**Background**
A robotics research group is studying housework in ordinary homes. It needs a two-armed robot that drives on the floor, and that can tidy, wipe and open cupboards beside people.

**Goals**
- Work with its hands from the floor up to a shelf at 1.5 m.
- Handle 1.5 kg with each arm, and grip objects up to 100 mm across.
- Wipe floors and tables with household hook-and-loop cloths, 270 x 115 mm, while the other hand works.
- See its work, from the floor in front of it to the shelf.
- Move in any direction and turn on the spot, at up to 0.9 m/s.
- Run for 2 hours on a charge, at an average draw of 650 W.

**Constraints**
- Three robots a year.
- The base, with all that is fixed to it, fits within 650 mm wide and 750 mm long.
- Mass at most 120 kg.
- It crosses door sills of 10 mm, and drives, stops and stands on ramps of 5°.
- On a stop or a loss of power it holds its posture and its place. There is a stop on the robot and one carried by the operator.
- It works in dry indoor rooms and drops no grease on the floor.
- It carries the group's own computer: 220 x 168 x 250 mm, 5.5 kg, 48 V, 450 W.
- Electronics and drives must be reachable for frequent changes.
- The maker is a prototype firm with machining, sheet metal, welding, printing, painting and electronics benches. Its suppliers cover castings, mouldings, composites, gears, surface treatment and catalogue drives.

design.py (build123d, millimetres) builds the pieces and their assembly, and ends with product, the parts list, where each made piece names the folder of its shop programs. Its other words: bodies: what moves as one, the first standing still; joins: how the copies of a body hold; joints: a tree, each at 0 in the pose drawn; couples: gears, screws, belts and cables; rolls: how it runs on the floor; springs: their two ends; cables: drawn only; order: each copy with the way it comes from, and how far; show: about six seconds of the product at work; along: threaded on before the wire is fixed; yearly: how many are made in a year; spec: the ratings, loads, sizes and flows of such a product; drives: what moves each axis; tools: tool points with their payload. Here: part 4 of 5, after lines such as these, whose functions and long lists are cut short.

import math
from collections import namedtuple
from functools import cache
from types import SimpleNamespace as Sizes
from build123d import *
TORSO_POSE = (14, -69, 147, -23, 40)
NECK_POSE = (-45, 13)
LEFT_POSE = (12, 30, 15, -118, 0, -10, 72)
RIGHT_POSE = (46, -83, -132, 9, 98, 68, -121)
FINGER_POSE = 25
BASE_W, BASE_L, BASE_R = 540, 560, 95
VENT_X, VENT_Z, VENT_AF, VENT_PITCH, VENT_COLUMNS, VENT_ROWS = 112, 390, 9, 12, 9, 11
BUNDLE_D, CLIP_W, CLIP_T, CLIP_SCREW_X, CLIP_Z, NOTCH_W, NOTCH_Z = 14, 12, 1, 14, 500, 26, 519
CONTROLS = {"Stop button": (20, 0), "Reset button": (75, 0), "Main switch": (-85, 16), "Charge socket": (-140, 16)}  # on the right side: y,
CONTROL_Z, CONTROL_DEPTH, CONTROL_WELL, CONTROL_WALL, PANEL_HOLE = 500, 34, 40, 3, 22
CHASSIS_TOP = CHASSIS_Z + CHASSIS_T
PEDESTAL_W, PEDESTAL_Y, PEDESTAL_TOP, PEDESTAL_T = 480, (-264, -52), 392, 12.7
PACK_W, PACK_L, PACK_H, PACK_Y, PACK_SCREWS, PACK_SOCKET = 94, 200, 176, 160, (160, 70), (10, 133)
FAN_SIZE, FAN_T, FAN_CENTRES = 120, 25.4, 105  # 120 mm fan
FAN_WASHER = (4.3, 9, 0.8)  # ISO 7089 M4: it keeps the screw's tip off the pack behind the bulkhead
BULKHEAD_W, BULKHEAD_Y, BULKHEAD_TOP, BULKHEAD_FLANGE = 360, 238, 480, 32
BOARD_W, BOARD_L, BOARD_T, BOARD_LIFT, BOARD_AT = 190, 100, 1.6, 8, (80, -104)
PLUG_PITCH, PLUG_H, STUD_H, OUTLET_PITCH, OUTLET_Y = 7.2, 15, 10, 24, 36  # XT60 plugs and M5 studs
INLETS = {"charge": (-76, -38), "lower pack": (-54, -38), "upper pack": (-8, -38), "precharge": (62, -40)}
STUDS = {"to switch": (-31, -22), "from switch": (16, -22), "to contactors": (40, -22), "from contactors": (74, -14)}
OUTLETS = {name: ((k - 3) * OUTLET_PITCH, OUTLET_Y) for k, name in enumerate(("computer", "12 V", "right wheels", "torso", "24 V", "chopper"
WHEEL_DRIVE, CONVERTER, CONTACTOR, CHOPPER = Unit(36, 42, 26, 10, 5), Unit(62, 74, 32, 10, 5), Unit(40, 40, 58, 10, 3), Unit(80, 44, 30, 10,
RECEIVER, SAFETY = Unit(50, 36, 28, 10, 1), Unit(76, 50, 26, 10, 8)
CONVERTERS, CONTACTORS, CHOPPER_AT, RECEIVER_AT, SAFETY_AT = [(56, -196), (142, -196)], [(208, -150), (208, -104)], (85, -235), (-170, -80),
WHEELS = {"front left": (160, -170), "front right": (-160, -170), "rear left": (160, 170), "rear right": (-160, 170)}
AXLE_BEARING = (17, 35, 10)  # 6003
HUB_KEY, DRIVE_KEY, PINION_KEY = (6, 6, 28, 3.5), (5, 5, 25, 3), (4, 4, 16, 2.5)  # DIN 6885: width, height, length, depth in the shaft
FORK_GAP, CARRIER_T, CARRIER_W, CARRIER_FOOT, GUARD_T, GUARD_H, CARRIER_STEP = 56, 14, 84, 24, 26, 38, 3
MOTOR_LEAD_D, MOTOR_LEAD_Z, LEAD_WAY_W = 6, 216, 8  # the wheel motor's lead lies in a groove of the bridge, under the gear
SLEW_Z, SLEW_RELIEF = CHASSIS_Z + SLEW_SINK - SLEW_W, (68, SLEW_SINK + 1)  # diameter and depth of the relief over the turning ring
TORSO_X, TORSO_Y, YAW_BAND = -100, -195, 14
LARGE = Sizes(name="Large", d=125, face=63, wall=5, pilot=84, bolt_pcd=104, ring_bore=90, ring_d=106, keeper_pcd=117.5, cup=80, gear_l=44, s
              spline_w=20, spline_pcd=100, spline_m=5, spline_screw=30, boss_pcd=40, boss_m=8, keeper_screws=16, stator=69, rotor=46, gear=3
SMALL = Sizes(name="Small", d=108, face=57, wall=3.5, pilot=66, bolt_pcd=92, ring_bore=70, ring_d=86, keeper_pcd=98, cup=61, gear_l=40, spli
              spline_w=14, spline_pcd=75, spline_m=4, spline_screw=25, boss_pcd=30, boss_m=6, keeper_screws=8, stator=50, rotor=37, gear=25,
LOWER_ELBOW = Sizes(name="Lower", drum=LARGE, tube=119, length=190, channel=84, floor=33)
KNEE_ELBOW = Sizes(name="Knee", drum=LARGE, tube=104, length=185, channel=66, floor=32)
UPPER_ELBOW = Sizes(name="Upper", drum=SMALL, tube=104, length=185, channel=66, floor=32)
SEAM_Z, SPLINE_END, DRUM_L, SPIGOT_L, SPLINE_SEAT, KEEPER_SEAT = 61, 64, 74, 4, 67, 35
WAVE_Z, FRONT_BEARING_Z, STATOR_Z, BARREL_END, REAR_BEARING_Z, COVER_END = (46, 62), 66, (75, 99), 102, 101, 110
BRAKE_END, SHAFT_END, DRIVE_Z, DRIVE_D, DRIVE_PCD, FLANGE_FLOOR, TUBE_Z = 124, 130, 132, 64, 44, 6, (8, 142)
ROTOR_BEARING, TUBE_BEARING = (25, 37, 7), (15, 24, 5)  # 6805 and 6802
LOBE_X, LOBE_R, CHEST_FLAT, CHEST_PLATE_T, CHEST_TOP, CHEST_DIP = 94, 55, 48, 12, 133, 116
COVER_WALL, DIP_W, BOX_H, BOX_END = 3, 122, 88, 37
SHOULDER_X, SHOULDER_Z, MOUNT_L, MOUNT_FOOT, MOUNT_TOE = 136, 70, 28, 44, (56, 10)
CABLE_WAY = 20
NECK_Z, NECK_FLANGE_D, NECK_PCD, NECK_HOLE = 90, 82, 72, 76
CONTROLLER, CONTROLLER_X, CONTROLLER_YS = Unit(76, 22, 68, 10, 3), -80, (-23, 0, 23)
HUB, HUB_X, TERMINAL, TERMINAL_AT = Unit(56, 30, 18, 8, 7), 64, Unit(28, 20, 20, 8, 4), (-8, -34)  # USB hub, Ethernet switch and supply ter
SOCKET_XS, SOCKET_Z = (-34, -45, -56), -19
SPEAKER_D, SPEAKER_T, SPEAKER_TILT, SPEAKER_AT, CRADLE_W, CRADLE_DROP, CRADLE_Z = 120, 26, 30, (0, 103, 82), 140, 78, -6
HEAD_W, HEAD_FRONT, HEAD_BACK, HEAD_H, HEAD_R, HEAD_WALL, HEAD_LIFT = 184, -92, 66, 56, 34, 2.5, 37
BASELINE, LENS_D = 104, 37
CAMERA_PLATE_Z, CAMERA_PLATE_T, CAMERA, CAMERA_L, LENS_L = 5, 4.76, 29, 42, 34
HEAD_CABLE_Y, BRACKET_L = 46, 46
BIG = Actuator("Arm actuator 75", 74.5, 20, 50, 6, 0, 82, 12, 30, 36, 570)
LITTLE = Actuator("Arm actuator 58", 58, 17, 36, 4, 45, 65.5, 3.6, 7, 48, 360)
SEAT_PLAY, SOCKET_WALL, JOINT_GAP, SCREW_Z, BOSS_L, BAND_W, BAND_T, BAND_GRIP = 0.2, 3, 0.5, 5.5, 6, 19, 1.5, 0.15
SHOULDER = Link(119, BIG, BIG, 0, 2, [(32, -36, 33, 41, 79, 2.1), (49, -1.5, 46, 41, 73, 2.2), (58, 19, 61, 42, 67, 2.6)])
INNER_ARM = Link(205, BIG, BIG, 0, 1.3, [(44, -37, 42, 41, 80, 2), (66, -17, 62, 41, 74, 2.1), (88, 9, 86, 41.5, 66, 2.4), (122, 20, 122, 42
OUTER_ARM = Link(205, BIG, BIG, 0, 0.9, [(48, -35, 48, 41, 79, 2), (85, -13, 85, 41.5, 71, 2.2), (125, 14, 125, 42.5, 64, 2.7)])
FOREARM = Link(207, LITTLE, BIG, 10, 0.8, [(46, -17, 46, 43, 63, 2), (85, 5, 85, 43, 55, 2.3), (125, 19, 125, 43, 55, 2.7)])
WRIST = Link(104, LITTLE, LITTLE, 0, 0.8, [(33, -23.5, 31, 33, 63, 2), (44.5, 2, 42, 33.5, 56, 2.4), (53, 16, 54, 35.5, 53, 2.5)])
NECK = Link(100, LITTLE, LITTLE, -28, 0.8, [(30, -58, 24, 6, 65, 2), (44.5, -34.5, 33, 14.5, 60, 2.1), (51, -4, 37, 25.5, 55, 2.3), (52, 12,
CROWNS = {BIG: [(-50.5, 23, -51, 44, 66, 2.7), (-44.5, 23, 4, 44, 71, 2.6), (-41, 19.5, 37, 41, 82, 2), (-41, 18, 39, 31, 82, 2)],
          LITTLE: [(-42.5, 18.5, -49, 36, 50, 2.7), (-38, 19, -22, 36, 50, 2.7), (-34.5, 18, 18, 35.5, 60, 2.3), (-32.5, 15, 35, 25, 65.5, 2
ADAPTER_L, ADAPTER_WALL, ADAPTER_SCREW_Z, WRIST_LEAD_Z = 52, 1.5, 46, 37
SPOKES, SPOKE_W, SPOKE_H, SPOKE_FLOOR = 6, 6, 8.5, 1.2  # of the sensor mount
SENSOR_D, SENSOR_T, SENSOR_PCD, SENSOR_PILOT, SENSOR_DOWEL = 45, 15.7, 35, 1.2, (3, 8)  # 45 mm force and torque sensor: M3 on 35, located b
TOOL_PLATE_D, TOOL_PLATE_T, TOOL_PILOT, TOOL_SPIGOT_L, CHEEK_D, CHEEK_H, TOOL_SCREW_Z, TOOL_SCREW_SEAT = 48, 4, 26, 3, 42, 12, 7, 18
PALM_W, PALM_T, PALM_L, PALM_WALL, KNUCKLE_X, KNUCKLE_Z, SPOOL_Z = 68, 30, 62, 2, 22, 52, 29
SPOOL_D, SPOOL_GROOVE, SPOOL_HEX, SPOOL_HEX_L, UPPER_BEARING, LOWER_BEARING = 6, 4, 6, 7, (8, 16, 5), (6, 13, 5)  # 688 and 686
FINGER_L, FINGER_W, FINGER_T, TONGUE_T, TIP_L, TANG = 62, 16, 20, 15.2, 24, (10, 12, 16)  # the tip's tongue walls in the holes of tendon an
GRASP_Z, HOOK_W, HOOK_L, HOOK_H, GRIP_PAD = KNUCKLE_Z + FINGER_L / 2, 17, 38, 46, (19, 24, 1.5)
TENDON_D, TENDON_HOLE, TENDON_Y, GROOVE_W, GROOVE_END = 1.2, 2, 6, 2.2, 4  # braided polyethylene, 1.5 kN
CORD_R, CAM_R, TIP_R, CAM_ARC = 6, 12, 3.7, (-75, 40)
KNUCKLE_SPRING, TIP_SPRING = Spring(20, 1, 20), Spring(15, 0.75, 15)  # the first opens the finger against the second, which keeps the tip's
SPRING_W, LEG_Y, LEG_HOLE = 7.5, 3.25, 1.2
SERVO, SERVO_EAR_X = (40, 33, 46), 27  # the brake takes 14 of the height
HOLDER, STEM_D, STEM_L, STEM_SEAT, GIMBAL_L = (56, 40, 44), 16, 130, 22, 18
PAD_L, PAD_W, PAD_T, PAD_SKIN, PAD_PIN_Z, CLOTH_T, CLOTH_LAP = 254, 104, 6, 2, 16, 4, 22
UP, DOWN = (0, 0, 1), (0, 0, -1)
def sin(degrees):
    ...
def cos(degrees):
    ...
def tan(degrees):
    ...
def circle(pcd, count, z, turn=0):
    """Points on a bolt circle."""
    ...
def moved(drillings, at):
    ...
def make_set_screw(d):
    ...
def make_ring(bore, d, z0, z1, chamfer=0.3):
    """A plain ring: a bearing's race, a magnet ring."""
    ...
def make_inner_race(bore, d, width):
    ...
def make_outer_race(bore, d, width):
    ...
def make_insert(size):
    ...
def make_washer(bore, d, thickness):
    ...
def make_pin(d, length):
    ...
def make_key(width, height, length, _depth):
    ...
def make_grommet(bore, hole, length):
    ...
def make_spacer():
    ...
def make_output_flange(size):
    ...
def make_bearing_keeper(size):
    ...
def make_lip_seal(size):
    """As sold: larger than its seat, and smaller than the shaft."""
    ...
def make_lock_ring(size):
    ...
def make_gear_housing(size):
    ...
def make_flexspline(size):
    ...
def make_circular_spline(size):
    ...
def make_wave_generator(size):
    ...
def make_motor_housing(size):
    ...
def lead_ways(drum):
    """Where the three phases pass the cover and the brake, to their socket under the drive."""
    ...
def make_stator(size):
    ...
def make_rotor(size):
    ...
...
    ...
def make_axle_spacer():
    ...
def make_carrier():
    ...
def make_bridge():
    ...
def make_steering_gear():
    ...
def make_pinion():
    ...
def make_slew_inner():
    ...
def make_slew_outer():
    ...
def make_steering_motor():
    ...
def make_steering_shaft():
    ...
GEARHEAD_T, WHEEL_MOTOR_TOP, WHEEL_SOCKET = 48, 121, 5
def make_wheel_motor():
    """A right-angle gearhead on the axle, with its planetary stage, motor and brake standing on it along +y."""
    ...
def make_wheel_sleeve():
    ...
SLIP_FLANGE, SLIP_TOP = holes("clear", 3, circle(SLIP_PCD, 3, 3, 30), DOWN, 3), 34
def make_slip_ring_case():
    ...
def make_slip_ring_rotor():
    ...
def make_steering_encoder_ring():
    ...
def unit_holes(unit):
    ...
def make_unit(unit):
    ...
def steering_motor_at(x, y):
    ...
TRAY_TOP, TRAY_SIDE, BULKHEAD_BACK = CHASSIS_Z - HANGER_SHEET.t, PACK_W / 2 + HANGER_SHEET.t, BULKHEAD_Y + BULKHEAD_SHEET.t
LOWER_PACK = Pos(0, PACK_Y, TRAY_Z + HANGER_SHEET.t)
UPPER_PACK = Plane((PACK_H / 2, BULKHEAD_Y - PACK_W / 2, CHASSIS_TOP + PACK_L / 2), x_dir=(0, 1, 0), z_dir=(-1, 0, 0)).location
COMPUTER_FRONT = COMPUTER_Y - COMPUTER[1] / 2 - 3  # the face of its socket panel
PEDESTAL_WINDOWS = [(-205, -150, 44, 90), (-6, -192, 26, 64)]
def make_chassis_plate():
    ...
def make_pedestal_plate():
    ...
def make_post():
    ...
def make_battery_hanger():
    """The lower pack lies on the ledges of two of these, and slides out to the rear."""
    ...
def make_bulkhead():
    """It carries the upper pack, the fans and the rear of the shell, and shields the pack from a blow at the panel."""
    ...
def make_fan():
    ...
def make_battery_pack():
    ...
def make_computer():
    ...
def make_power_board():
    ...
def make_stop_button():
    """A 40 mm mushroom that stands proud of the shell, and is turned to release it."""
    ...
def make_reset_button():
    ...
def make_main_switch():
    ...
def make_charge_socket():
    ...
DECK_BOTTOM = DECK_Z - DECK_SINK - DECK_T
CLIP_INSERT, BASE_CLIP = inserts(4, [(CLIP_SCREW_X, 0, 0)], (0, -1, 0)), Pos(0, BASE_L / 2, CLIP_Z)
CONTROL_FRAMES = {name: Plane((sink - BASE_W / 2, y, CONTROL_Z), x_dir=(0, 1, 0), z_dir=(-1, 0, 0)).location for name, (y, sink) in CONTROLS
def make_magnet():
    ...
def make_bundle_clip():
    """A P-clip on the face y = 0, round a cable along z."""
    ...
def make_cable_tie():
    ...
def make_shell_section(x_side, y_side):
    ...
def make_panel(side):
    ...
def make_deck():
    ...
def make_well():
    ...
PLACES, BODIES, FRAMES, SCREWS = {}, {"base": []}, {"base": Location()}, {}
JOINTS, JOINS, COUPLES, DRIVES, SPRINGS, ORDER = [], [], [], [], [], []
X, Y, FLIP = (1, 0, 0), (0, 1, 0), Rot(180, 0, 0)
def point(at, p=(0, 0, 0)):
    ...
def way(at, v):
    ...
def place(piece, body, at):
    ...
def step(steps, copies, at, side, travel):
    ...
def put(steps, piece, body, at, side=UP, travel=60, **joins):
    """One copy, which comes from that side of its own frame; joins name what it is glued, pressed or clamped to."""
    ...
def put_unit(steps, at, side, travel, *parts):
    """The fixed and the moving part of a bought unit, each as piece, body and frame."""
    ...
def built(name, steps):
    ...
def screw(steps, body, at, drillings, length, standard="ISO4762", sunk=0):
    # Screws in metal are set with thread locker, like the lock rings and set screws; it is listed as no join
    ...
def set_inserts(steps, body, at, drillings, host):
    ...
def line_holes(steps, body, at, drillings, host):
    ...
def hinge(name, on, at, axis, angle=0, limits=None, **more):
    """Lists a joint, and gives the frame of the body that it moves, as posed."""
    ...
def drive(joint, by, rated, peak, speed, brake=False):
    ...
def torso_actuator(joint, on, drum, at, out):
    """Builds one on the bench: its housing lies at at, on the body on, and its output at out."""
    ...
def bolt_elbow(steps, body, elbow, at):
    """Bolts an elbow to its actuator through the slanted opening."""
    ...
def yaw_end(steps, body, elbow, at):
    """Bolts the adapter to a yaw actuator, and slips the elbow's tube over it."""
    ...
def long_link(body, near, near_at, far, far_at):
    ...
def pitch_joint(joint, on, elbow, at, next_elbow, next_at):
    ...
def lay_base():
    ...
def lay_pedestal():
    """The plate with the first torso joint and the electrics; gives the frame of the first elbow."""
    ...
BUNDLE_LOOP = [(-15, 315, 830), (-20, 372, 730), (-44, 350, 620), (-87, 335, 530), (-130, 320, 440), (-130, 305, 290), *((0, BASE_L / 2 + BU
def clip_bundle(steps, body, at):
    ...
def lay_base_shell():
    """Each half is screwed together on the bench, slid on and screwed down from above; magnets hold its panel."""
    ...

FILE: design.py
def lay_torso(first):
    """The three pitch joints and the upper yaw joint; gives the frame of the chest."""
    wide, narrow = LARGE.face + DRUM_L / 2, SMALL.face + DRUM_L / 2
    link = hinge("torso 2", "torso 1", first * Pos(wide, 0, 0), X, TORSO_POSE[1], (-95, 95))
    near, far = link * Pos(wide, 0, 0) * Rot(0, 180, 0), link * Pos(wide, 0, 2 * LOWER_ELBOW.length) * Rot(0, 0, 180)
    pitch_joint("torso 2", "torso 1", LOWER_ELBOW, first, LOWER_ELBOW, near)
    step(ORDER, long_link("torso 2", LOWER_ELBOW, near, LOWER_ELBOW, far), link, X, 30)
    bolt_elbow(ORDER, "torso 2", LOWER_ELBOW, near)
    link = hinge("torso 3", "torso 2", link * Pos(0, 0, 2 * LOWER_ELBOW.length), X, TORSO_POSE[2], (-160, 160))
    knee, hip = link * Pos(-wide, 0, 0) * FLIP, link * Pos(-wide, 0, KNEE_ELBOW.length + UPPER_ELBOW.length)
    pitch_joint("torso 3", "torso 2", LOWER_ELBOW, far, KNEE_ELBOW, knee)
    step(ORDER, long_link("torso 3", KNEE_ELBOW, knee, UPPER_ELBOW, hip), link, (-1, 0, 0), 30)
    bolt_elbow(ORDER, "torso 3", KNEE_ELBOW, knee)
    link = hinge("torso 4", "torso 3", hip * Pos(narrow, 0, 0), X, TORSO_POSE[3], (-120, 120))
    last, steps = link * Pos(narrow, 0, 0) * Rot(0, 180, 0), []
    pitch_joint("torso 4", "torso 3", UPPER_ELBOW, hip, UPPER_ELBOW, last)
    reach = UPPER_ELBOW.length + YAW_BAND + DRUM_L
    yaw = hinge("torso 5", "torso 4", link * Pos(narrow, 0, reach), UP, TORSO_POSE[4], (-170, 170))
    step(steps, torso_actuator("torso 5", "torso 4", SMALL, last * Pos(0, 0, -reach), yaw * FLIP), yaw, UP, 0)
    yaw_end(steps, "torso 4", UPPER_ELBOW, last)
    step(ORDER, built("torso 4 link", steps), link, X, 30)
    bolt_elbow(ORDER, "torso 4", UPPER_ELBOW, last)
    FRAMES.update({"elbow 1": first, "elbow 2": near, "elbow 3": far, "elbow 4": knee, "elbow 5": hip, "elbow 6": last, "chest": yaw * Pos(-LOBE_X, 0, 0)})
    return FRAMES["chest"]


def arm_actuator(steps, joint, on, actuator, mouth, next_mouth):
    """Pushes an actuator's case into a socket; its output is turned to suit the next one."""
    FRAMES[joint + " case"], FRAMES[joint + " output"] = mouth * FLIP, next_mouth
    by = put_unit(steps, mouth, DOWN, 35, (actuator.name + " case", on, mouth * FLIP), (actuator.name + " output", joint, next_mouth))
    drive(joint, by, actuator.rated, actuator.peak, actuator.speed)


def rising(shell):
    """A shell whose tube stands on a roll joint, with its cup on +y."""
    return Plane((0, -shell.offset, 0), x_dir=UP, z_dir=Y).location


def falling(shell):
    """A shell whose cup is on a bending joint, on -y."""
    return Plane((0, 0, shell.length), x_dir=DOWN, z_dir=(0, -1, 0)).location


def weld_shell(name, body, at):
    """Welds a shell in a jig; gives it, and the collars at its tube and its cup."""
    shell, steps = SHELLS[name], []
    first = put(steps, f"{name} shell A", body, at)
    second = put(steps, f"{name} shell B", body, at, (0, -1, 0), 20, weld=first)
    collars = [put(steps, "Large collar" if a is BIG else "Small collar", body, at * mouth, DOWN, 10, weld=first) for a, mouth in zip((shell.tube, shell.cup), shell_mouths(shell))]
    JOINS.extend([collar, second, "weld"] for collar in collars)
    return built(f"{body} shell", steps), collars


def lay_gripper(steps, body, at):
    servo_at, ratio, spool, hand = at * Plane((0, PALM_T / 2, SPOOL_Z), x_dir=X, z_dir=Y).location, (SPOOL_D + TENDON_D) / 2 / (CAM_R - TIP_R), [], []
    hinge("grip", body, servo_at, UP, 0, ((-11 - FINGER_POSE) / ratio, (85 - FINGER_POSE) / ratio))
    set_inserts(hand, body, at, PALM_INSERTS, palm := put(hand, "Palm", body, at))
    shaft = put(spool, "Tendon spool", "grip", servo_at)
    for name, z, side in (("Upper", UPPER_BEARING_Z, UP), ("Lower", LOWER_BEARING_Z, DOWN)):
        inner, outer = put_unit(spool, servo_at, side, 16, (f"{name} spool bearing inner ring", "grip", servo_at * Pos(0, 0, z)), (f"{name} spool bearing outer ring", body, servo_at * Pos(0, 0, z)))
        JOINS.extend([[inner, shaft, "press"], [outer, palm, "glue"]])
    step(hand, built("spool", spool), servo_at, UP, 25)
    drive("grip", put_unit(hand, servo_at, UP, 15, ("Gripper servo", body, servo_at), ("Gripper servo shaft", "grip", servo_at)), 1.3, 3.3, 93, True)
    screw(hand, body, servo_at, SERVO_HOLES, 8)
    for name, side in (("Left", 1), ("Right", -1)):
        finger, tip, parts = f"{name.lower()} finger", f"{name.lower()} fingertip", []
        finger_at = hinge(finger, body, at * Pos(side * KNUCKLE_X, 0, KNUCKLE_Z), (0, side, 0), FINGER_POSE, (-11, 85))
        tip_at = hinge(tip, finger, finger_at * Pos(0, 0, FINGER_L), (0, side, 0), -FINGER_POSE, (-85, 11))
        set_inserts(parts, tip, tip_at, HOOK_INSERT, put(parts, f"{name} fingertip", tip, tip_at))
        hook = put(parts, "Finger hook", tip, tip_at, UP, 25)
        put(parts, "Grip pad", tip, tip_at * Plane((-side * HOOK_W / 2, 0, TIP_L + 1 + GRIP_PAD[1] / 2), x_dir=Y, z_dir=(-side, 0, 0)).location, UP, 10, glue=hook)
        screw(parts, tip, tip_at, HOOK_SCREW, 10)
        springs = [put(parts, "Tip spring", tip, tip_at, DOWN, 30)]
        inner = place(f"{name} finger", finger, finger_at)
        step(parts, [inner], tip_at, DOWN, 30)
        put(parts, "Knurled pin 4x20", finger, tip_at * Plane.XZ.offset(-FINGER_T / 2).location, UP, 25, press=inner)
        springs.append(put(parts, "Knuckle spring", finger, finger_at, DOWN, 30))
        step(hand, built(finger, parts), finger_at, UP, 35)
        put(hand, "Knurled pin 4x30", body, finger_at * Plane.XZ.offset(-PALM_T / 2).location, UP, 35, press=palm)
        for spring, sizes, frame, behind, ahead in zip(springs, (TIP_SPRING, KNUCKLE_SPRING), (tip_at, finger_at), (finger, body), (tip, finger)):
            SPRINGS.append({"copy": spring, "from": [behind, point(frame, (0, -LEG_Y, -sizes.leg))], "to": [ahead, point(frame, (0, LEG_Y, sizes.leg))]})
        COUPLES.extend([{"follows": finger, "drive": "grip", "ratio": ratio, "cable": True}, {"follows": tip, "drive": finger, "ratio": -1, "cable": True}])
    step(steps, built("gripper", hand), at, UP, 25)


def lay_wiper(steps, body, at):
    stem_at, parts, tool = at * Pos(0, 0, STEM_Z), [], []
    fall = [-way(at, axis)[2] for axis in (X, Y, UP)]  # the pad lies flat
    gimbal_at = hinge("pad pitch", body, stem_at * Pos(0, 0, STEM_L), X, math.degrees(math.atan2(-fall[1], fall[2])), slack=True)
    pin_at = hinge("pad roll", "pad pitch", gimbal_at * Pos(0, 0, GIMBAL_L), Y, math.degrees(math.asin(fall[0])), slack=True)
    pad_at = FRAMES["pad"] = pin_at * Pos(0, 0, PAD_PIN_Z) * Rot(0, 180, 0)
    plate = put(parts, "Pad plate", "pad roll", pad_at)
    put(parts, "Wiping cloth", "pad roll", pad_at, Y, PAD_L + 20, glue=plate)  # it holds on a hook-and-loop strip, and only the strip is glued
    step(parts, [place("Pad gimbal", "pad pitch", gimbal_at)], pad_at, UP, 25)
    put(parts, "Knurled pin 4x20", "pad roll", pin_at * Plane.XZ.offset(-SWIVEL_W / 2).location, UP, 25, press=plate)
    set_inserts(tool, body, stem_at, STEM_INSERT, stem := put(tool, "Pad stem", body, stem_at))
    put(tool, "Pad holder", body, at, DOWN, 30)
    screw(tool, body, at, STEM_SCREW, 12)
    step(tool, built("pad", parts), at, UP, 25)
    put(tool, "Knurled pin 4x20", body, stem_at * Pos(0, 0, STEM_L) * Plane.YZ.offset(-SWIVEL_W / 2).location, UP, 25, press=stem)
    step(steps, built("wiper", tool), at, UP, 25)


def lay_arm(side, mount, pose, tool):
    """Builds an arm outward from its shoulder, and pushes it into its mount."""
    links = ("Shoulder", "Inner arm", "Outer arm", "Forearm", "Wrist", "Wrist", None)
    limits = (None, (-133, 133), None, (-150, 150), None, (-115, 115), None)
    at, on, mouth, collar, steps = FRAMES["chest"] * Pos(mount.position) * Rot(0, math.copysign(90, mount.position.X), 0), "torso 5", FRAMES["chest"] * mount, None, []
    for k, name in enumerate(links):
        joint, bends, actuator = f"{side} arm {k + 1}", k % 2, BIG if k < 4 else LITTLE
        at = hinge(joint, on, at, Y if bends else UP, pose[k], limits[k])
        link_at = FRAMES[joint + " shell"] = at * (falling if bends else rising)(SHELLS[name]) if name else at
        mouths = [link_at * m for m in shell_mouths(SHELLS[name])][::-1 if bends else 1] if name else [at]
        arm_actuator(steps, joint, on, actuator, mouth, mouths[0])
        if collar:
            screw(steps, on, mouth, collar_holes(actuator), 8)
        if name:
            link, collars = weld_shell(name, joint, link_at)
            step(steps, link, mouths[0], UP, 35)
        else:
            wrist, sensor = [], []
            seat = put(sensor, "Sensor mount", joint, at)
            put(sensor, "Dowel 3x8", joint, at * Pos(SPOKE_DOWEL[0].at) * Pos(0, 0, SPOKE_H - SENSOR_DOWEL[1] / 2), UP, 10, press=seat)
            put(sensor, "Wrist sensor", joint, at * Pos(0, 0, ADAPTER_L), UP, 10)
            screw(sensor, joint, at, SPOKE_HOLES, 14)
            put(wrist, "Wrist adapter", joint, at)
            step(wrist, built(f"{side} sensor", sensor), at, UP, 15)
            screw(wrist, joint, at, ADAPTER_HOLES, 8)
            step(steps, built(f"{side} wrist", wrist), at, UP, 35)
        screw(steps, joint, mouths[0], collar_holes(actuator), 8)
        if collar:
            put(steps, "Large joint ring" if actuator is BIG else "Small joint ring", on, mouth * FLIP, (-1, 0, 0), 90, clamp=collar)
        if name:
            on, mouth, collar, at = joint, mouths[1], collars[0 if bends else 1], at * Pos(0, -SHELLS[name].offset, SHELLS[name].length)
    plate_at, plate = at * Pos(0, 0, ADAPTER_L + SENSOR_T), []
    seat = put(plate, "Tool plate", joint, plate_at)
    put(plate, "Dowel 3x8", joint, plate_at * Pos(TOOL_PLATE_DOWEL[0].at) * Pos(0, 0, -SENSOR_DOWEL[1]), DOWN, 10, press=seat)
    step(steps, built(f"{side} tool plate", plate), plate_at, UP, 10)
    screw(steps, joint, plate_at, TOOL_PLATE_HOLES, 8)
    FRAMES[side + " tool"] = plate_at * Pos(0, 0, TOOL_PLATE_T)
    tool(steps, joint, FRAMES[side + " tool"])
    screw(steps, joint, plate_at, TOOL_SCREW, 40)
    step(ORDER, built(f"{side} arm", steps), FRAMES["chest"] * mount, DOWN, 35)
    screw(ORDER, "torso 5", FRAMES["chest"] * mount, MOUNT_COLLAR_HOLES, 8)


def lay_head(chest):
    mount, steps = chest * Pos(0, 0, NECK_Z) * FLIP, []
    neck_mount = put(ORDER, "Neck mount", "torso 5", mount, DOWN, 100)
    screw(ORDER, "torso 5", mount, NECK_FLANGE_HOLES, 16)
    line_holes(ORDER, "torso 5", mount, NECK_CABLE_HOLES, neck_mount)
    pan = hinge("neck pan", "torso 5", chest * Pos(0, 0, NECK_Z), UP, NECK_POSE[0], (-90, 90))
    tilt = hinge("neck tilt", "neck pan", pan * Pos(0, 0, NECK.length), X, NECK_POSE[1], (-30, 60))
    neck = FRAMES["neck shell"] = pan * Rot(0, 0, -90) * rising(NECK)
    tube, cup = (neck * m for m in shell_mouths(NECK))
    bracket, head = tilt * Plane((-NECK.offset, 0, 0), x_dir=(0, -1, 0), z_dir=(-1, 0, 0)).location, tilt * Pos(0, 0, HEAD_LIFT)
    FRAMES["head"] = head
    arm_actuator(ORDER, "neck pan", "torso 5", LITTLE, mount, tube)
    screw(ORDER, "torso 5", mount, socket_holes(LITTLE), 8)
    step(steps, weld_shell("Neck", "neck pan", neck)[0], neck, UP, 0)
    arm_actuator(steps, "neck tilt", "neck pan", LITTLE, cup, bracket)
    screw(steps, "neck pan", cup, collar_holes(LITTLE), 8)
    set_inserts(steps, "neck tilt", bracket, BRACKET_INSERTS, put(steps, "Head bracket", "neck tilt", bracket, UP, 35))
    screw(steps, "neck tilt", bracket, socket_holes(LITTLE), 8)
    put(steps, "Head tray", "neck tilt", head, UP, 10)
    plate, lid = [], []
    put(plate, "Camera plate", "neck tilt", head)
    for at in camera_frames():
        put(plate, "Camera", "neck tilt", head * at, UP, 10)
    screw(plate, "neck tilt", head, camera_plate_holes()["cameras"], 8)
    imu = head * Pos(0, IMU_Y, CAMERA_PLATE_Z + CAMERA_PLATE_T)
    put(plate, "Inertial unit", "neck tilt", imu, UP, 35)
    screw(plate, "neck tilt", imu, unit_holes(IMU), 8)
    step(steps, built("cameras", plate), head, UP, 60)
    screw(steps, "neck tilt", head, camera_plate_holes()["bracket"], 16)
    for at in camera_frames():
        put(steps, "Fisheye lens", "neck tilt", head * at * Rot(90, 0, 0), UP, 45)
    set_inserts(lid, "neck tilt", head, LID_INSERTS, put(lid, "Head lid", "neck tilt", head))
    step(steps, built("head lid", lid), head, UP, 20)
    screw(steps, "neck tilt", head, TRAY_SCREWS, 14)
    step(ORDER, built("head", steps), pan, UP, 35)
    screw(ORDER, "neck pan", tube, collar_holes(LITTLE), 8)


def lay_chest(chest):
    body, plate_holes, steps = "torso 5", chest_plate_holes(), []
    put(steps, "Chest plate", body, chest)
    for y in CONTROLLER_YS:
        at = chest * Pos(CONTROLLER_X, y, 0) * FLIP
        put(steps, "Arm controller", body, at, UP, 80)
        screw(steps, body, at, unit_holes(CONTROLLER), 10)
    at = chest * Pos(TERMINAL_AT) * FLIP
    put(steps, "Supply terminal", body, at, UP, 80)
    screw(steps, body, at, unit_holes(TERMINAL), 10)
    step(ORDER, built("chest plate", steps), chest, UP, 100)
    screw(ORDER, body, chest, plate_holes["torso"], 14)
    for piece, at in zip(("USB hub", "Network switch"), HUB_FRAMES):
        put(ORDER, piece, body, chest * at, UP, 20)
        screw(ORDER, body, chest * at, unit_holes(HUB), 10)
    for mount in MOUNT_FRAMES:
        line_holes(ORDER, body, chest * mount, MOUNT_CABLE_HOLE, put(ORDER, "Shoulder mount", body, chest * mount, Y, 10))
        screw(ORDER, body, chest * mount, MOUNT_FOOT_HOLES, 16)
    lay_head(chest)
    lay_arm("left", MOUNT_FRAMES[0], LEFT_POSE, lay_gripper)
    lay_arm("right", MOUNT_FRAMES[1], RIGHT_POSE, lay_wiper)
    steps = []
    set_inserts(steps, body, chest, CRADLE_INSERTS + moved(CLIP_INSERT, CRADLE_CLIP), cradle := put(steps, "Speaker cradle", body, chest))
    clip_bundle(steps, body, chest * CRADLE_CLIP)
    put(steps, "Speakerphone", body, chest * SPEAKER_PLANE.location, UP, 35, glue=cradle)  # by a pad of foam tape
    cover = []
    set_inserts(cover, body, chest, cover_inserts(1), put(cover, "Rear chest cover", body, chest))
    step(steps, built("cover with inserts", cover), chest, (0, -1, 0), 30)
    screw(steps, body, chest, cradle_screw_holes(), 8)
    step(ORDER, built("rear chest cover", steps), chest, Y, 60)
    steps = []
    set_inserts(steps, body, chest, cover_inserts(-1), put(steps, "Front chest cover", body, chest))
    step(ORDER, built("front chest cover", steps), chest, (0, -1, 0), 60)
    screw(ORDER, body, chest, plate_holes["covers"], 14, sunk=CONTROLLER.h)
    steps = []
    put(steps, "Controller box", body, chest)
    for x in SOCKET_XS:
        at = chest * Pos(x, CHEST_FLAT - 0.3, SOCKET_Z) * Rot(-90, 0, 0)
        put(steps, "Service socket", body, at, UP, 15)
        put(steps, "Socket nut", body, at * Pos(0, 0, 0.3 - COVER_WALL), DOWN, 15)
    step(ORDER, built("controller box", steps), chest, DOWN, 75)
    screw(ORDER, body, chest, BOX_BOLTS, 16)


lay_base()
FIRST_ELBOW = lay_pedestal()
lay_base_shell()
lay_chest(lay_torso(FIRST_ELBOW))



CABLES = []
POWER, RETURN, DATA, SLEEVED, MOTOR, STOP = "red rubber", "black rubber", "#2f6fb5 rubber", "black rubber", "#e07b1a rubber", "yellow rubber"


def cable(d, finish, *runs, bend=3.3):
    """Each run is a body, a frame and points in it; the corners are rounded to so many diameters."""
    stops = [(body, Vector(point(at, p))) for body, at, *points in runs for p in points]
    legs = [b - a for (_, a), (_, b) in zip(stops, stops[1:])]
    wanted = [0] + [bend * d * tan(a.get_angle(b) / 2) for a, b in zip(legs, legs[1:])] + [0]
    share = [min(1, 0.98 * leg.length / max(a + b, 0.01)) for leg, a, b in zip(legs, wanted, wanted[1:])]
    through = []
    for k, (body, at) in enumerate(stops):
        cut = wanted[k] * min(share[max(k - 1, 0):k + 1])
        sides = [(legs[k - 1], -cut), (legs[k], cut)] if cut > 0.3 else [(legs[min(k, len(legs) - 1)], 0)]
        through += [[body, [round(v, 2) for v in at + leg.normalized() * s], [round(v, 4) for v in leg.normalized()]] for leg, s in sides]
    CABLES.append({"d": d, "finish": finish, "through": through})


def wire(d, finish, *points):
    cable(d, finish, ("base", Pos(), *points))


def jumper(d, finish, start, end, z, *between):
    """Up from one socket, across at the height z, and down into the other."""
    wire(d, finish, start, *((p[0], p[1], z) for p in (start, *between, end)), end)


def plug(unit, at, z, socket):
    """The top of a unit's socket, counted along its width."""
    return at[0] + (socket - (unit.sockets - 1) / 2) * unit.w / unit.sockets, at[1], z + unit.h


def terminal(name, pole=0):
    x, y = (INLETS | STUDS | OUTLETS)[name]
    return BOARD_AT[0] + x - pole * PLUG_PITCH / 2, BOARD_AT[1] + y, PEDESTAL_TOP + BOARD_LIFT + BOARD_T + (STUD_H if name in STUDS else PLUG_H)


def over(end, z):
    """The last two points of a lead that comes down into a socket."""
    return (*end[:2], z), end


def control_lead(name, across=0):
    """The first two points of a lead from the back of a button, switch or socket."""
    return [tuple((CONTROL_FRAMES[name] * Pos(across, 0, -CONTROL_DEPTH - run)).position) for run in (0, 18)]

def wire_supply():
    top, (window, riser), socket = PEDESTAL_TOP, (w[0] for w in PEDESTAL_WINDOWS), (0, -PACK_L / 2 - PACK_SOCKET[0], PACK_SOCKET[1])
    for pole, finish in ((-1, POWER), (1, RETURN)):
        s, (_, y, z) = pole * PLUG_PITCH / 2, (LOWER_PACK * Pos(socket)).position
        wire(4.5, finish, (s, y, z), (s, -44, z), (s, -44, 290), (riser + s, -186, 290), (riser + s, -186, 450 + s), *over(terminal("lower pack", pole), 450 + s))
        (x, y, z), end = (UPPER_PACK * Pos(socket)).position, terminal("upper pack", pole)
        wire(4.5, finish, (x, y - s, z), (x, y - s, 519), (end[0], 60 - s, 519), *over(end, 519))
    wire(6.5, POWER, *control_lead("Main switch", -4), (0, -89, CONTROL_Z), *over(terminal("to switch"), CONTROL_Z))
    wire(6.5, POWER, *control_lead("Main switch", 4), (30, -81, CONTROL_Z), *over(terminal("from switch"), CONTROL_Z))
    first, second = ([plug(CONTACTOR, at, top, k) for k in range(3)] for at in CONTACTORS)
    for start, end in ((terminal("to contactors"), first[0]), (first[2], second[2]), (second[0], terminal("from contactors"))):
        jumper(6.5, POWER, start, end, 476)
    jumper(2.5, POWER, terminal("precharge"), (*second[2][:1], second[2][1] + 3, second[2][2]), 462, (172, -128), (190, -90))
    y = CONTROLS["Charge socket"][0]
    wire(5, SLEEVED, control_lead("Charge socket")[0], (window + 3, y, CONTROL_Z), (window + 3, y, 368), (-60, y + 12, 368), (riser - 2, -170, 368), (riser - 2, -170, 440), *over(terminal("charge"), 440))
    for name, at, z, between in (("12 V", CONVERTERS[1], 450, [(108, -104), (108, -150)]), ("24 V", CONVERTERS[0], 460, [(84, -110), (86, -166)])):
        jumper(5, SLEEVED, terminal(name), plug(CONVERTER, at, top, 2), z, *between)
    start = terminal("computer")
    wire(5, SLEEVED, start, (*start[:2], 440), (start[0], COMPUTER_FRONT, 440))
    start = terminal("chopper")
    wire(5, SLEEVED, start, (*start[:2], 436), (100, -44, 436), (100, -44, 345), *over(plug(CHOPPER, CHOPPER_AT, CHASSIS_TOP, 0), 325))
    for side, k, between in ((1, 4, (175, -170)), (-1, 3, (136, -58))):
        start, x, y = plug(CONVERTER, CONVERTERS[1], top, k), side * (BULKHEAD_W / 2 + 14), BULKHEAD_BACK + FAN_T / 2
        wire(3, SLEEVED, start, (*start[:2], 511), (*between, 511), (x, -50, 511), (x, y - 20, 460), (x, y, VENT_Z + 40), (side * (VENT_X + FAN_SIZE / 2), y, VENT_Z + 40))


def wire_stop_circuit():
    stop, reset, radio, right, left, supply, *coils = (plug(SAFETY, SAFETY_AT, PEDESTAL_TOP, k) for k in range(SAFETY.sockets))
    wire(4, STOP, *control_lead("Stop button"), (-160, 0, 490), *over(stop, 470))
    wire(3, STOP, *control_lead("Reset button"), (-135, 50, 490), (-125, -45, 484), *over(reset, 478))
    jumper(4, STOP, plug(RECEIVER, RECEIVER_AT, PEDESTAL_TOP, 0), radio, 442, (-125, -96))
    jumper(3, SLEEVED, plug(CONVERTER, CONVERTERS[1], PEDESTAL_TOP, 1), supply, 469, (106, -102), (-40, -102))
    for start, at, z in zip(coils, CONTACTORS, (490, 484)):
        jumper(3, STOP, start, plug(CONTACTOR, at, PEDESTAL_TOP, 1), z, (-20, -97), (160, -97))
    ends = [plug(WHEEL_DRIVE, (side * 146, -24), CHASSIS_TOP, 2) for side in (-1, 1)]
    wire(3, STOP, right, (*right[:2], 432), (right[0], -45, 432), (right[0], -45, 385), *over(ends[0], 372))
    wire(3, STOP, left, (*left[:2], 432), (left[0], -37, 432), (left[0], -37, 318), (110, -37, 318), *over(ends[1], 318))


def wire_wheels():
    def socket(side, x, y, k):
        """Counted from the middle of the robot outward."""
        return plug(WHEEL_DRIVE, (side * x, y), CHASSIS_TOP, 2 + side * (k - 2))

    for side, name in ((1, "left"), (-1, "right")):
        start, end = terminal(name + " wheels"), socket(side, 146, -24, 1)
        down, low = (start[0] + side * 34, -45), 345 if side > 0 else 334
        wire(6, SLEEVED, start, (*start[:2], 438), (*down, 438), (*down, low), *[(-100, -45, low)] * (side < 0), *over(socket(side, 146, -24, 0), low))
        wire(4, DATA, (side * 66, COMPUTER_FRONT, 466), (side * 66, -50, 466), (end[0], -50, 466), (*end[:2], 420), end)
        for start, end in (((146, -24, 4), (204, -24, 2)), ((204, -24, 4), (204, 24, 4)), ((204, 24, 2), (146, 24, 4))):
            jumper(6, SLEEVED, socket(side, *start), socket(side, *end), CHASSIS_TOP + WHEEL_DRIVE.h + 21)
    for corner, (x, y) in WHEELS.items():
        side, end = math.copysign(1, x), math.copysign(1, y)
        start, motor = socket(side, 146, end * 24, 3), (steering_motor_at(x, y) * Pos(-side * end * 5, 27, 69)).position
        wire(5, MOTOR, start, (*start[:2], motor.Z), tuple(motor))
        jumper(MOTOR_LEAD_D, MOTOR, socket(side, 204, end * 24, 3), (x, y, CHASSIS_TOP + SLIP_TOP), 320, (side * 200, end * 70), (side * 198, end * 130))
        reach = FORK_GAP / 2 + CARRIER_T + WHEEL_SOCKET  # this lead is laid into the bridge before the gear goes on
        cable(MOTOR_LEAD_D, MOTOR, (f"{corner} steering", Pos(x, y), (0, 0, SLEW_Z - 3), (0, 0, MOTOR_LEAD_Z), (side * reach, 0, MOTOR_LEAD_Z)), bend=3)


def wire_torso():
    """Two cores of the 48 V bus and the field bus run from drive to drive, through the hollow shafts."""
    bodies, turn = ["base"] + [f"torso {k}" for k in range(1, 6)], DRIVE_TOP + 11.5
    for lane, finish in ((-1, POWER), (0, RETURN), (1, DATA)):
        s, pin = 3.6 * lane, BUS_SOCKETS[1][0] if finish == DATA else 3.6 * lane
        start = (-30, COMPUTER_FRONT, 466) if finish == DATA else terminal("torso", 2 * lane + 1)
        lead = [start, (-30, -45, 466), (-30, -45, 352)] if finish == DATA else [start, (*start[:2], 436), (start[0], -45, 436), (start[0], -45, 356 + s)]
        runs = [("base", Pos(), *lead, (-30, -104 + 2 * s, 312 + 1.5 * s))]
        for k, (on, body) in enumerate(zip(bodies, bodies[1:]), 1):
            housing, output = FRAMES[f"torso {k} housing"], FRAMES[f"torso {k} output"]
            cable(3.2, finish, *runs, (on, housing * Rot(0, 0, INLET_TURN), (DRIVE_SOCKET, pin, turn + (10 if k in (1, 5) else 0)), (DRIVE_SOCKET, pin, DRIVE_TOP)))
            runs = [(on, housing * Rot(0, 0, OUTLET_TURN), (DRIVE_SOCKET, pin, DRIVE_TOP), (DRIVE_SOCKET, pin, turn), (0, s, turn), (0, s, TUBE_Z[1] - 12)), (body, output, (0, s, FLANGE_FLOOR))]
            if k in (2, 3, 4):
                runs.append((body, FRAMES[f"elbow {2 * k - 2}"], (12, -s, 0), (12, -s, -100)))
            if k == 1:
                runs.append((body, output, (0, s, -40)))
            if k in (1, 2, 3):
                runs.append((body, FRAMES[f"elbow {2 * k - 1}"], (-14.5, s, -100)))
    for k, (on, drum) in enumerate(zip(bodies, (LARGE, LARGE, LARGE, SMALL, SMALL)), 1):
        housing, brake = FRAMES[f"torso {k} housing"], circle(DRIVE_PCD + 8, 1, 0, 80)[0][:2]
        for p in lead_ways(drum):
            cable(2.6, MOTOR, (on, housing, (*p, STATOR_Z[1]), (*p, DRIVE_Z - 4)))
        cable(2, SLEEVED, (on, housing, (*brake, BRAKE_END), (*brake, DRIVE_Z)))


def flat_cable(body, at, shell):
    """From the actuator in a shell's tube to the one in its cup."""
    start, end = (a.seat + BOSS_L + ARM_SOCKET[2] for a in (shell.tube, shell.cup))
    over, r = (end + CROWNS[shell.cup][0][3] - shell.skin) / 2, shell.cup.shell_d / 2
    middles = [(inner + outer) / 2 for inner, outer, _, _ in shell_lines(shell)[::3]]
    way_through = [tuple(p) for p in middles[:-3] if start + 6 < p.X < shell.length - r + 4]
    for y in (-4, 4):  # its supply half and its return half
        cable(1, "#d9d2c0 plastic", (body, at * Pos(0, y, 0), (start, 0, shell.offset), (start + 4, 0, shell.offset), *way_through, (shell.length - r / 2, 0, over), (shell.length, 0, over), (shell.length, 0, end)))


def controller_lead(y, socket, across):
    """From under the chest plate's opening, along the floor of the box and up into a controller's socket: supply, Ethernet or arm."""
    (x, _, z), lane = plug(CONTROLLER, (CONTROLLER_X, y), 0, socket), y + across
    return [(-26, lane, -z - 13.5), *[(x + 22, lane, -z - 13.5)] * (socket < 2), (x, y, -z - 13.5), (x, y, -z)]


def hub_lead(side, socket, z):
    """The last two points of a lead into the USB hub, on the right, or into the Ethernet switch."""
    y, _, top = plug(HUB, (0, 0), CHEST_PLATE_T, socket)
    return over((side * HUB_X, y, top), z)


def wire_arms():
    chest, socket, floor = FRAMES["chest"], SHOULDER_X - BIG.seat - BOSS_L - ARM_SOCKET[2], -CONTROLLER.h - 13.5
    for side, name, y in ((1, "left", CONTROLLER_YS[0]), (-1, "right", CONTROLLER_YS[2])):
        riser = (side * 6, -side * 4)
        cable(4, SLEEVED, ("torso 5", chest, *controller_lead(y, 2, 0)[::-1], (*riser, floor), (*riser, 49), (side * 44, 0, 49), (side * 84, 0, SHOULDER_Z), (side * socket, 0, SHOULDER_Z)))
        for k, shell in enumerate((SHOULDER, INNER_ARM, OUTER_ARM, FOREARM, WRIST, WRIST), 1):
            flat_cable(f"{name} arm {k}", FRAMES[f"{name} arm {k} shell"], shell)
        start, wrist = LITTLE.seat + BOSS_L + ARM_SOCKET[2], f"{name} arm 7"
        cable(2, SLEEVED, (wrist, FRAMES[wrist], (0, -3, start), (0, -3, 38), (-2, 0, ADAPTER_L - 6), (-2, 0, ADAPTER_L + 5), (-4, 0, ADAPTER_L + 11)))
    wrist, servo = "left arm 7", ADAPTER_L + SENSOR_T + TOOL_PLATE_T + SPOOL_Z - (SERVO[1] - 4) / 2
    for x, finish in ((-1.1, "#6b2d5c rubber"), (1.1, RETURN)):
        cable(2, finish, (wrist, FRAMES[wrist] * Pos(x, 0, 0), (0, 3, start), (0, 3, WRIST_LEAD_Z), (0, 46, WRIST_LEAD_Z), (0, 50, 66), (0, 42, servo - 12), (0, 42, servo)))
    cable(4, SLEEVED, ("torso 5", chest, *controller_lead(0, 2, 0)[:0:-1], (0, 0, floor), (0, 0, NECK_Z - start)))
    flat_cable("neck pan", FRAMES["neck shell"], NECK)
    for k, y in enumerate(CONTROLLER_YS):
        riser, (x, _, z) = (14, 4.4 * (k - 1)), plug(TERMINAL, TERMINAL_AT, 0, k)
        cable(4, DATA, ("torso 5", chest, *hub_lead(1, k + 2, 43.5)[::-1], (36, riser[1], 43), (*riser, 43), (*riser, -50), (14, y + 5, floor), *controller_lead(y, 1, 5)))
        cable(4, POWER, ("torso 5", chest, (x, TERMINAL_AT[1], -z), (x, TERMINAL_AT[1], -40), (-10, y - 5, floor + 8), *controller_lead(y, 0, -5)))
    cable(2.5, SLEEVED, ("torso 5", chest, *hub_lead(-1, 0, 40)[::-1], (-36, -39, 40), (36, -39, 40), *hub_lead(1, 0, 40)))
    for x in SOCKET_XS:
        cable(1.5, SLEEVED, ("torso 5", chest, (x, CHEST_FLAT - 7.3, SOCKET_Z), (x, 37, SOCKET_Z), (x - 10, CONTROLLER_YS[2] + CONTROLLER.l / 2, SOCKET_Z - 2)))


def wire_head():
    """The leads leave the back of the head, loop round the neck and go down into the chest."""
    chest, head, rear = FRAMES["chest"], FRAMES["head"], CAMERA_Y + CAMERA_L + 4
    starts = [[(side * BASELINE / 2, rear, CAMERA_Z), (side * BASELINE / 2, 24, CAMERA_Z)] for side in (-1, 1)]
    starts.insert(1, [(0, IMU_Y, CAMERA_PLATE_Z + CAMERA_PLATE_T + IMU.h), (0, IMU_Y, 36), (0, 20, 32)])
    for k, start in enumerate(starts):
        s = 4.4 * (k - 1)
        cable(4, SLEEVED, ("neck tilt", head, *start, (s, HEAD_CABLE_Y, CAMERA_Z + 2), (s, HEAD_CABLE_Y, -14), (s - 6, HEAD_CABLE_Y + 16, -36)),
              ("neck pan", FRAMES["neck pan"], (s - 36, 62, 80), (s - 46, 36, 56)),
              ("torso 5", chest, (-19 + s, 37, 134), (-19 + s, 37, 108), (-46, 30 + s, 90), *hub_lead(-1, (1, 2, 4)[k], 66 + s)), bend=4)
    cable(3, SLEEVED, ("torso 5", chest * SPEAKER_PLANE.location, (24, 14, -SPEAKER_T), (24, 14, -SPEAKER_T - 11)), ("torso 5", chest, (-28, 58, 55), (-32, 38, 54), *hub_lead(-1, 5, 54)))


def wire_bundle():
    """Four leads run whole from the base to the chest. Between its two clips they hang behind the torso in one braided sleeve."""
    chest, (_, y, _), high, sleeve_end = FRAMES["chest"], BUNDLE_LOOP[-1], DECK_BOTTOM - 3.5, CRADLE_CLIP.position.Z + CLIP_W / 2
    cable(BUNDLE_D, SLEEVED, ("torso 5", chest, (0, BUNDLE_Y, sleeve_end), (0, BUNDLE_Y, -110)), ("torso 3", FRAMES["torso 3"], (-30, 80, 350), (30, 76, -10)),
          ("base", Pos(), *BUNDLE_LOOP, (0, y, CLIP_Z + CLIP_W / 2)), bend=3.7)
    (x, _, z), converters = plug(TERMINAL, TERMINAL_AT, 0, 3), [plug(CONVERTER, at, PEDESTAL_TOP, 0) for at in CONVERTERS]
    leads = [(5, SLEEVED, -9, [(-9, -70, high), (-9, -70, 452), (-9, COMPUTER_FRONT, 452)], [(-14, 58, 45), *hub_lead(-1, 6, 47)]),  # USB 3
             (3.5, SLEEVED, 9, [(9, 200, high), (116, -60, high), *over(converters[1], high)], [(-22, 62, 40), (-36, 39, 40), (-46, 8, 42), *hub_lead(-1, 3, 42)]),  # 12 V
             (6, POWER, 3, [(3, 180, high), (20, -60, high), *over(converters[0], high)], [(0, 14, 48), (0, 14, -20), (26, 14, -46), (26, TERMINAL_AT[1], -46), (x, TERMINAL_AT[1], -46), (x, TERMINAL_AT[1], -z)]),  # 24 V
             (5, DATA, -3, [(-3, -70, high), (-3, -70, 452), (-3, COMPUTER_FRONT, 452)], [(14, 58, 47), *hub_lead(1, 6, 47)])]  # Ethernet
    for k, (d, finish, lane, in_base, in_chest) in enumerate(leads):
        u, v, _ = circle(7.4, 4, 0, -135)[(0, 2, 1, 3)[k]]
        wire(d, SLEEVED, (u, y + v, CLIP_Z), (lane, y + v, high), (lane, BASE_L / 2 - 30, high), *in_base)
        u, v, _ = circle(7.4, 4, 0, 180)[(0, 3, 1, 2)[k]]
        cable(d, finish, ("torso 5", chest, (u, BUNDLE_Y + v, sleeve_end - 4), (u, BUNDLE_Y + v - 6, in_chest[0][2]), *in_chest))


def wire_tendons():
    """A tendon from the spool runs over the cam of each finger to its tip. A cord from the palm, over equal pulleys at both pivots, keeps the tip
    from bending outward: the tips close parallel, and curl when the work stops the fingers."""
    def line(y, *stops):
        CABLES.append({"d": TENDON_D, "finish": "white fabric", "through": [[body, point(at, (x, y, z)), way(at, (sin(heading), 0, cos(heading)))] for body, at, (x, z), heading in stops]})

    palm, r, rise = ("left arm 7", FRAMES["left tool"]), (SPOOL_D + TENDON_D) / 2, KNUCKLE_Z - SPOOL_Z
    for name, side in (("left", 1), ("right", -1)):
        finger, tip = ((f"{name} {link}", FRAMES[f"{name} {link}"]) for link in ("finger", "fingertip"))
        slant = math.degrees(math.atan2(KNUCKLE_X, rise) - math.asin((CAM_R - side * r) / math.hypot(KNUCKLE_X, rise)))
        meets = slant - FINGER_POSE

        def knotted(lever):
            return (*finger, (-side * lever, FINGER_L), 0), (*tip, (0, lever), side * 90), (*tip, (side * 6, lever), side * 90)

        line(TENDON_Y, ("grip", palm[1], (0, SPOOL_Z - r), -90), (*palm, (-r * cos(slant), SPOOL_Z + side * r * sin(slant)), side * slant), (*finger, on_cam(side, meets), side * meets),
             (*finger, on_cam(side, CAM_ARC[1]), side * CAM_ARC[1]), (*finger, (-side * TIP_R, TUNNEL_Z), 0), *knotted(TIP_R))
        root = side * (KNUCKLE_X - CORD_R)
        line(-TENDON_Y, (*palm, (root, 4), 0), (*palm, (root, KNUCKLE_Z), 0), (*finger, (-side * CORD_R, 0), 0), *knotted(CORD_R))


wire_supply()
wire_stop_circuit()
wire_wheels()
wire_torso()
wire_arms()
wire_head()
wire_bundle()
wire_tendons()

if __name__ == "__main__":
    assembly = Compound(children=[
        *[at * make_chassis_plate() for at in PLACES["Chassis plate"]],  # Chassis plate
        *[at * make_post() for at in PLACES["Post"]],  # Post
        *[at * make_battery_pack() for at in PLACES["Battery pack"]],  # Battery pack
        *[at * make_battery_hanger() for at in PLACES["Battery hanger"]],  # Battery hanger
        *[at * make_wheel_hub() for at in PLACES["Wheel hub"]],  # Wheel hub
        *[at * make_tyre() for at in PLACES["Tyre"]],  # Tyre
        *[at * make_axle() for at in PLACES["Axle"]],  # Axle
        *[at * make_key(*HUB_KEY) for at in PLACES["Key 6x6x28"]],  # Key 6x6x28
        *[at * make_axle_spacer() for at in PLACES["Axle spacer"]],  # Axle spacer
        *[at * make_inner_race(*AXLE_BEARING) for at in PLACES["Axle bearing inner ring"]],  # Axle bearing inner ring
        *[at * make_outer_race(*AXLE_BEARING) for at in PLACES["Axle bearing outer ring"]],  # Axle bearing outer ring
        *[at * make_slew_inner() for at in PLACES["Steering bearing inner ring"]],  # Steering bearing inner ring
        *[at * make_slew_outer() for at in PLACES["Steering bearing outer ring"]],  # Steering bearing outer ring
        *[at * make_steering_encoder_ring() for at in PLACES["Steering encoder ring"]],  # Steering encoder ring
        *[at * make_steering_gear() for at in PLACES["Steering gear"]],  # Steering gear
        *[at * make_bridge() for at in PLACES["Fork bridge"]],  # Fork bridge
        *[at * make_carrier() for at in PLACES["Wheel carrier"]],  # Wheel carrier
        *[at * make_key(*DRIVE_KEY) for at in PLACES["Key 5x5x25"]],  # Key 5x5x25
        *[at * make_wheel_motor() for at in PLACES["Wheel gearmotor"]],  # Wheel gearmotor
        *[at * make_wheel_sleeve() for at in PLACES["Wheel gearmotor sleeve"]],  # Wheel gearmotor sleeve
        *[at * make_slip_ring_case() for at in PLACES["Slip ring"]],  # Slip ring
        *[at * make_slip_ring_rotor() for at in PLACES["Slip ring rotor"]],  # Slip ring rotor
        *[at * make_steering_motor() for at in PLACES["Steering gearmotor"]],  # Steering gearmotor
        *[at * make_steering_shaft() for at in PLACES["Steering gearmotor shaft"]],  # Steering gearmotor shaft
        *[at * make_key(*PINION_KEY) for at in PLACES["Key 4x4x16"]],  # Key 4x4x16
        *[at * make_pinion() for at in PLACES["Steering pinion"]],  # Steering pinion
        *[at * make_set_screw(4) for at in PLACES["Set screw M4x5"]],  # Set screw M4x5
        *[at * make_set_screw(3) for at in PLACES["Set screw M3x5"]],  # Set screw M3x5
        *[at * make_encoder_hub() for at in PLACES["Encoder hub"]],  # Encoder hub
        *[at * make_inner_race(*TUBE_BEARING) for at in PLACES["Tube bearing inner ring"]],  # Tube bearing inner ring
        *[at * make_outer_race(*TUBE_BEARING) for at in PLACES["Tube bearing outer ring"]],  # Tube bearing outer ring
        *[at * make_unit(WHEEL_DRIVE) for at in PLACES["Wheel servo drive"]],  # Wheel servo drive
        *[at * make_fan() for at in PLACES["Fan"]],  # Fan
        *[at * make_washer(*FAN_WASHER) for at in PLACES["Washer M4"]],  # Washer M4
        *[at * make_bulkhead() for at in PLACES["Bulkhead"]],  # Bulkhead
        *[at * make_unit(CHOPPER) for at in PLACES["Brake chopper"]],  # Brake chopper
        *[at * make_computer() for at in PLACES["Computer"]],  # Computer
        *[at * make_bearing_keeper("Large") for at in PLACES["Large bearing keeper"]],  # Large bearing keeper
        *[at * make_lip_seal("Large") for at in PLACES["Large lip seal"]],  # Large lip seal
        *[at * make_output_flange("Large") for at in PLACES["Large output flange"]],  # Large output flange
        *[at * make_pin(4, 12) for at in PLACES["Dowel 4x12"]],  # Dowel 4x12
        *[at * make_roller_inner_ring("Large") for at in PLACES["Large roller bearing inner ring"]],  # Large roller bearing inner ring
        *[at * make_roller_outer_ring("Large") for at in PLACES["Large roller bearing outer ring"]],  # Large roller bearing outer ring
        *[at * make_lock_ring("Large") for at in PLACES["Large lock ring"]],  # Large lock ring
        *[at * make_gear_housing("Large") for at in PLACES["Large gear housing"]],  # Large gear housing
        *[at * make_flexspline("Large") for at in PLACES["Large flexspline"]],  # Large flexspline
        *[at * make_cable_tube() for at in PLACES["Cable tube"]],  # Cable tube
        *[at * make_circular_spline("Large") for at in PLACES["Large circular spline"]],  # Large circular spline
        *[at * make_rotor_shaft() for at in PLACES["Rotor shaft"]],  # Rotor shaft
        *[at * make_rotor("Large") for at in PLACES["Large motor rotor"]],  # Large motor rotor
        *[at * make_inner_race(*ROTOR_BEARING) for at in PLACES["Rotor bearing inner ring"]],  # Rotor bearing inner ring
        *[at * make_outer_race(*ROTOR_BEARING) for at in PLACES["Rotor bearing outer ring"]],  # Rotor bearing outer ring
        *[at * make_motor_housing("Large") for at in PLACES["Large motor housing"]],  # Large motor housing
        *[at * make_stator("Large") for at in PLACES["Large motor stator"]],  # Large motor stator
        *[at * make_wave_generator("Large") for at in PLACES["Large wave generator"]],  # Large wave generator
        *[at * make_motor_cover("Large") for at in PLACES["Large motor cover"]],  # Large motor cover
        *[at * make_lead_bush() for at in PLACES["Lead bush"]],  # Lead bush
        *[at * make_brake_magnet("Large") for at in PLACES["Large brake"]],  # Large brake
        *[at * make_brake_disc("Large") for at in PLACES["Large brake disc"]],  # Large brake disc
        *[at * make_motor_encoder_ring() for at in PLACES["Motor encoder ring"]],  # Motor encoder ring
        *[at * make_spacer() for at in PLACES["Spacer M3x8"]],  # Spacer M3x8
        *[at * make_joint_drive() for at in PLACES["Joint servo drive"]],  # Joint servo drive
        *[at * make_output_encoder_ring() for at in PLACES["Output encoder ring"]],  # Output encoder ring
        *[at * make_yaw_adapter("Lower") for at in PLACES["Lower yaw adapter"]],  # Lower yaw adapter
        *[at * make_elbow("Lower") for at in PLACES["Lower elbow"]],  # Lower elbow
        *[at * make_pedestal_plate() for at in PLACES["Pedestal plate"]],  # Pedestal plate
        *[at * make_well() for at in PLACES["Torso well"]],  # Torso well
        *[at * make_unit(CONVERTER) for at in PLACES["Converter 24 V"]],  # Converter 24 V
        *[at * make_unit(CONVERTER) for at in PLACES["Converter 12 V"]],  # Converter 12 V
        *[at * make_unit(CONTACTOR) for at in PLACES["Contactor"]],  # Contactor
        *[at * make_unit(RECEIVER) for at in PLACES["Stop receiver"]],  # Stop receiver
        *[at * make_unit(SAFETY) for at in PLACES["Safety controller"]],  # Safety controller
        *[at * make_power_board() for at in PLACES["Power board"]],  # Power board
        *[at * make_panel(-1) for at in PLACES["Front panel"]],  # Front panel
        *[at * make_shell_section(1, -1) for at in PLACES["Front left shell"]],  # Front left shell
        *[at * make_insert(4) for at in PLACES["Insert M4"]],  # Insert M4
        *[at * make_shell_section(-1, -1) for at in PLACES["Front right shell"]],  # Front right shell
        *[at * make_main_switch() for at in PLACES["Main switch"]],  # Main switch
        *[at * make_ring(PANEL_HOLE - 0.2, 30, -4, 0) for at in PLACES["Panel nut M22"]],  # Panel nut M22
        *[at * make_charge_socket() for at in PLACES["Charge socket"]],  # Charge socket
        *[at * make_panel(1) for at in PLACES["Rear panel"]],  # Rear panel
        *[at * make_shell_section(1, 1) for at in PLACES["Rear left shell"]],  # Rear left shell
        *[at * make_shell_section(-1, 1) for at in PLACES["Rear right shell"]],  # Rear right shell
        *[at * make_stop_button() for at in PLACES["Stop button"]],  # Stop button
        *[at * make_reset_button() for at in PLACES["Reset button"]],  # Reset button
        *[at * make_magnet() for at in PLACES["Magnet"]],  # Magnet
        *[at * make_bundle_clip() for at in PLACES["Bundle clip"]],  # Bundle clip
        *[at * make_cable_tie() for at in PLACES["Cable tie"]],  # Cable tie
        *[at * make_deck() for at in PLACES["Deck"]],  # Deck
        *[at * make_cap("Lower") for at in PLACES["Lower cap"]],  # Lower cap
        *[at * make_sleeve("Lower") for at in PLACES["Lower sleeve"]],  # Lower sleeve
        *[at * make_elbow("Knee") for at in PLACES["Knee elbow"]],  # Knee elbow
        *[at * make_sleeve("Upper") for at in PLACES["Upper sleeve"]],  # Upper sleeve
        *[at * make_elbow("Upper") for at in PLACES["Upper elbow"]],  # Upper elbow
        *[at * make_cap("Knee") for at in PLACES["Knee cap"]],  # Knee cap
        *[at * make_bearing_keeper("Small") for at in PLACES["Small bearing keeper"]],  # Small bearing keeper
        *[at * make_lip_seal("Small") for at in PLACES["Small lip seal"]],  # Small lip seal
        *[at * make_output_flange("Small") for at in PLACES["Small output flange"]],  # Small output flange
        *[at * make_roller_inner_ring("Small") for at in PLACES["Small roller bearing inner ring"]],  # Small roller bearing inner ring
        *[at * make_roller_outer_ring("Small") for at in PLACES["Small roller bearing outer ring"]],  # Small roller bearing outer ring
        *[at * make_lock_ring("Small") for at in PLACES["Small lock ring"]],  # Small lock ring
        *[at * make_gear_housing("Small") for at in PLACES["Small gear housing"]],  # Small gear housing
        *[at * make_flexspline("Small") for at in PLACES["Small flexspline"]],  # Small flexspline
        *[at * make_circular_spline("Small") for at in PLACES["Small circular spline"]],  # Small circular spline
        *[at * make_rotor("Small") for at in PLACES["Small motor rotor"]],  # Small motor rotor
        *[at * make_motor_housing("Small") for at in PLACES["Small motor housing"]],  # Small motor housing
        *[at * make_stator("Small") for at in PLACES["Small motor stator"]],  # Small motor stator
        *[at * make_wave_generator("Small") for at in PLACES["Small wave generator"]],  # Small wave generator
        *[at * make_motor_cover("Small") for at in PLACES["Small motor cover"]],  # Small motor cover
        *[at * make_brake_magnet("Small") for at in PLACES["Small brake"]],  # Small brake
        *[at * make_brake_disc("Small") for at in PLACES["Small brake disc"]],  # Small brake disc
        *[at * make_cap("Upper") for at in PLACES["Upper cap"]],  # Upper cap
        *[at * make_yaw_adapter("Upper") for at in PLACES["Upper yaw adapter"]],  # Upper yaw adapter
        *[at * make_chest_plate() for at in PLACES["Chest plate"]],  # Chest plate
        *[at * make_unit(CONTROLLER) for at in PLACES["Arm controller"]],  # Arm controller
        *[at * make_unit(TERMINAL) for at in PLACES["Supply terminal"]],  # Supply terminal
        *[at * make_unit(HUB) for at in PLACES["USB hub"]],  # USB hub
        *[at * make_unit(HUB) for at in PLACES["Network switch"]],  # Network switch
        *[at * make_shoulder_mount() for at in PLACES["Shoulder mount"]],  # Shoulder mount
        *[at * make_grommet(CABLE_WAY - 3, CABLE_WAY, MOUNT_TOE[1]) for at in PLACES["Cable grommet"]],  # Cable grommet
        *[at * make_neck_mount() for at in PLACES["Neck mount"]],  # Neck mount
        *[at * make_actuator_case(LITTLE.d) for at in PLACES["Arm actuator 58 case"]],  # Arm actuator 58 case
        *[at * make_actuator_output(LITTLE.d) for at in PLACES["Arm actuator 58 output"]],  # Arm actuator 58 output
        *[at * make_half_shell("Neck", "A") for at in PLACES["Neck shell A"]],  # Neck shell A
        *[at * make_half_shell("Neck", "B") for at in PLACES["Neck shell B"]],  # Neck shell B
        *[at * make_collar(LITTLE.d) for at in PLACES["Small collar"]],  # Small collar
        *[at * make_head_bracket() for at in PLACES["Head bracket"]],  # Head bracket
        *[at * make_head_tray() for at in PLACES["Head tray"]],  # Head tray
        *[at * make_camera_plate() for at in PLACES["Camera plate"]],  # Camera plate
        *[at * make_camera() for at in PLACES["Camera"]],  # Camera
        *[at * make_unit(IMU) for at in PLACES["Inertial unit"]],  # Inertial unit
        *[at * make_lens() for at in PLACES["Fisheye lens"]],  # Fisheye lens
        *[at * make_head_lid() for at in PLACES["Head lid"]],  # Head lid
        *[at * make_insert(3) for at in PLACES["Insert M3"]],  # Insert M3
        *[at * make_actuator_case(BIG.d) for at in PLACES["Arm actuator 75 case"]],  # Arm actuator 75 case
        *[at * make_actuator_output(BIG.d) for at in PLACES["Arm actuator 75 output"]],  # Arm actuator 75 output
        *[at * make_half_shell("Shoulder", "A") for at in PLACES["Shoulder shell A"]],  # Shoulder shell A
        *[at * make_half_shell("Shoulder", "B") for at in PLACES["Shoulder shell B"]],  # Shoulder shell B
        *[at * make_collar(BIG.d) for at in PLACES["Large collar"]],  # Large collar
        *[at * make_half_shell("Inner arm", "A") for at in PLACES["Inner arm shell A"]],  # Inner arm shell A
        *[at * make_half_shell("Inner arm", "B") for at in PLACES["Inner arm shell B"]],  # Inner arm shell B
        *[at * make_joint_band(BIG.d) for at in PLACES["Large joint ring"]],  # Large joint ring
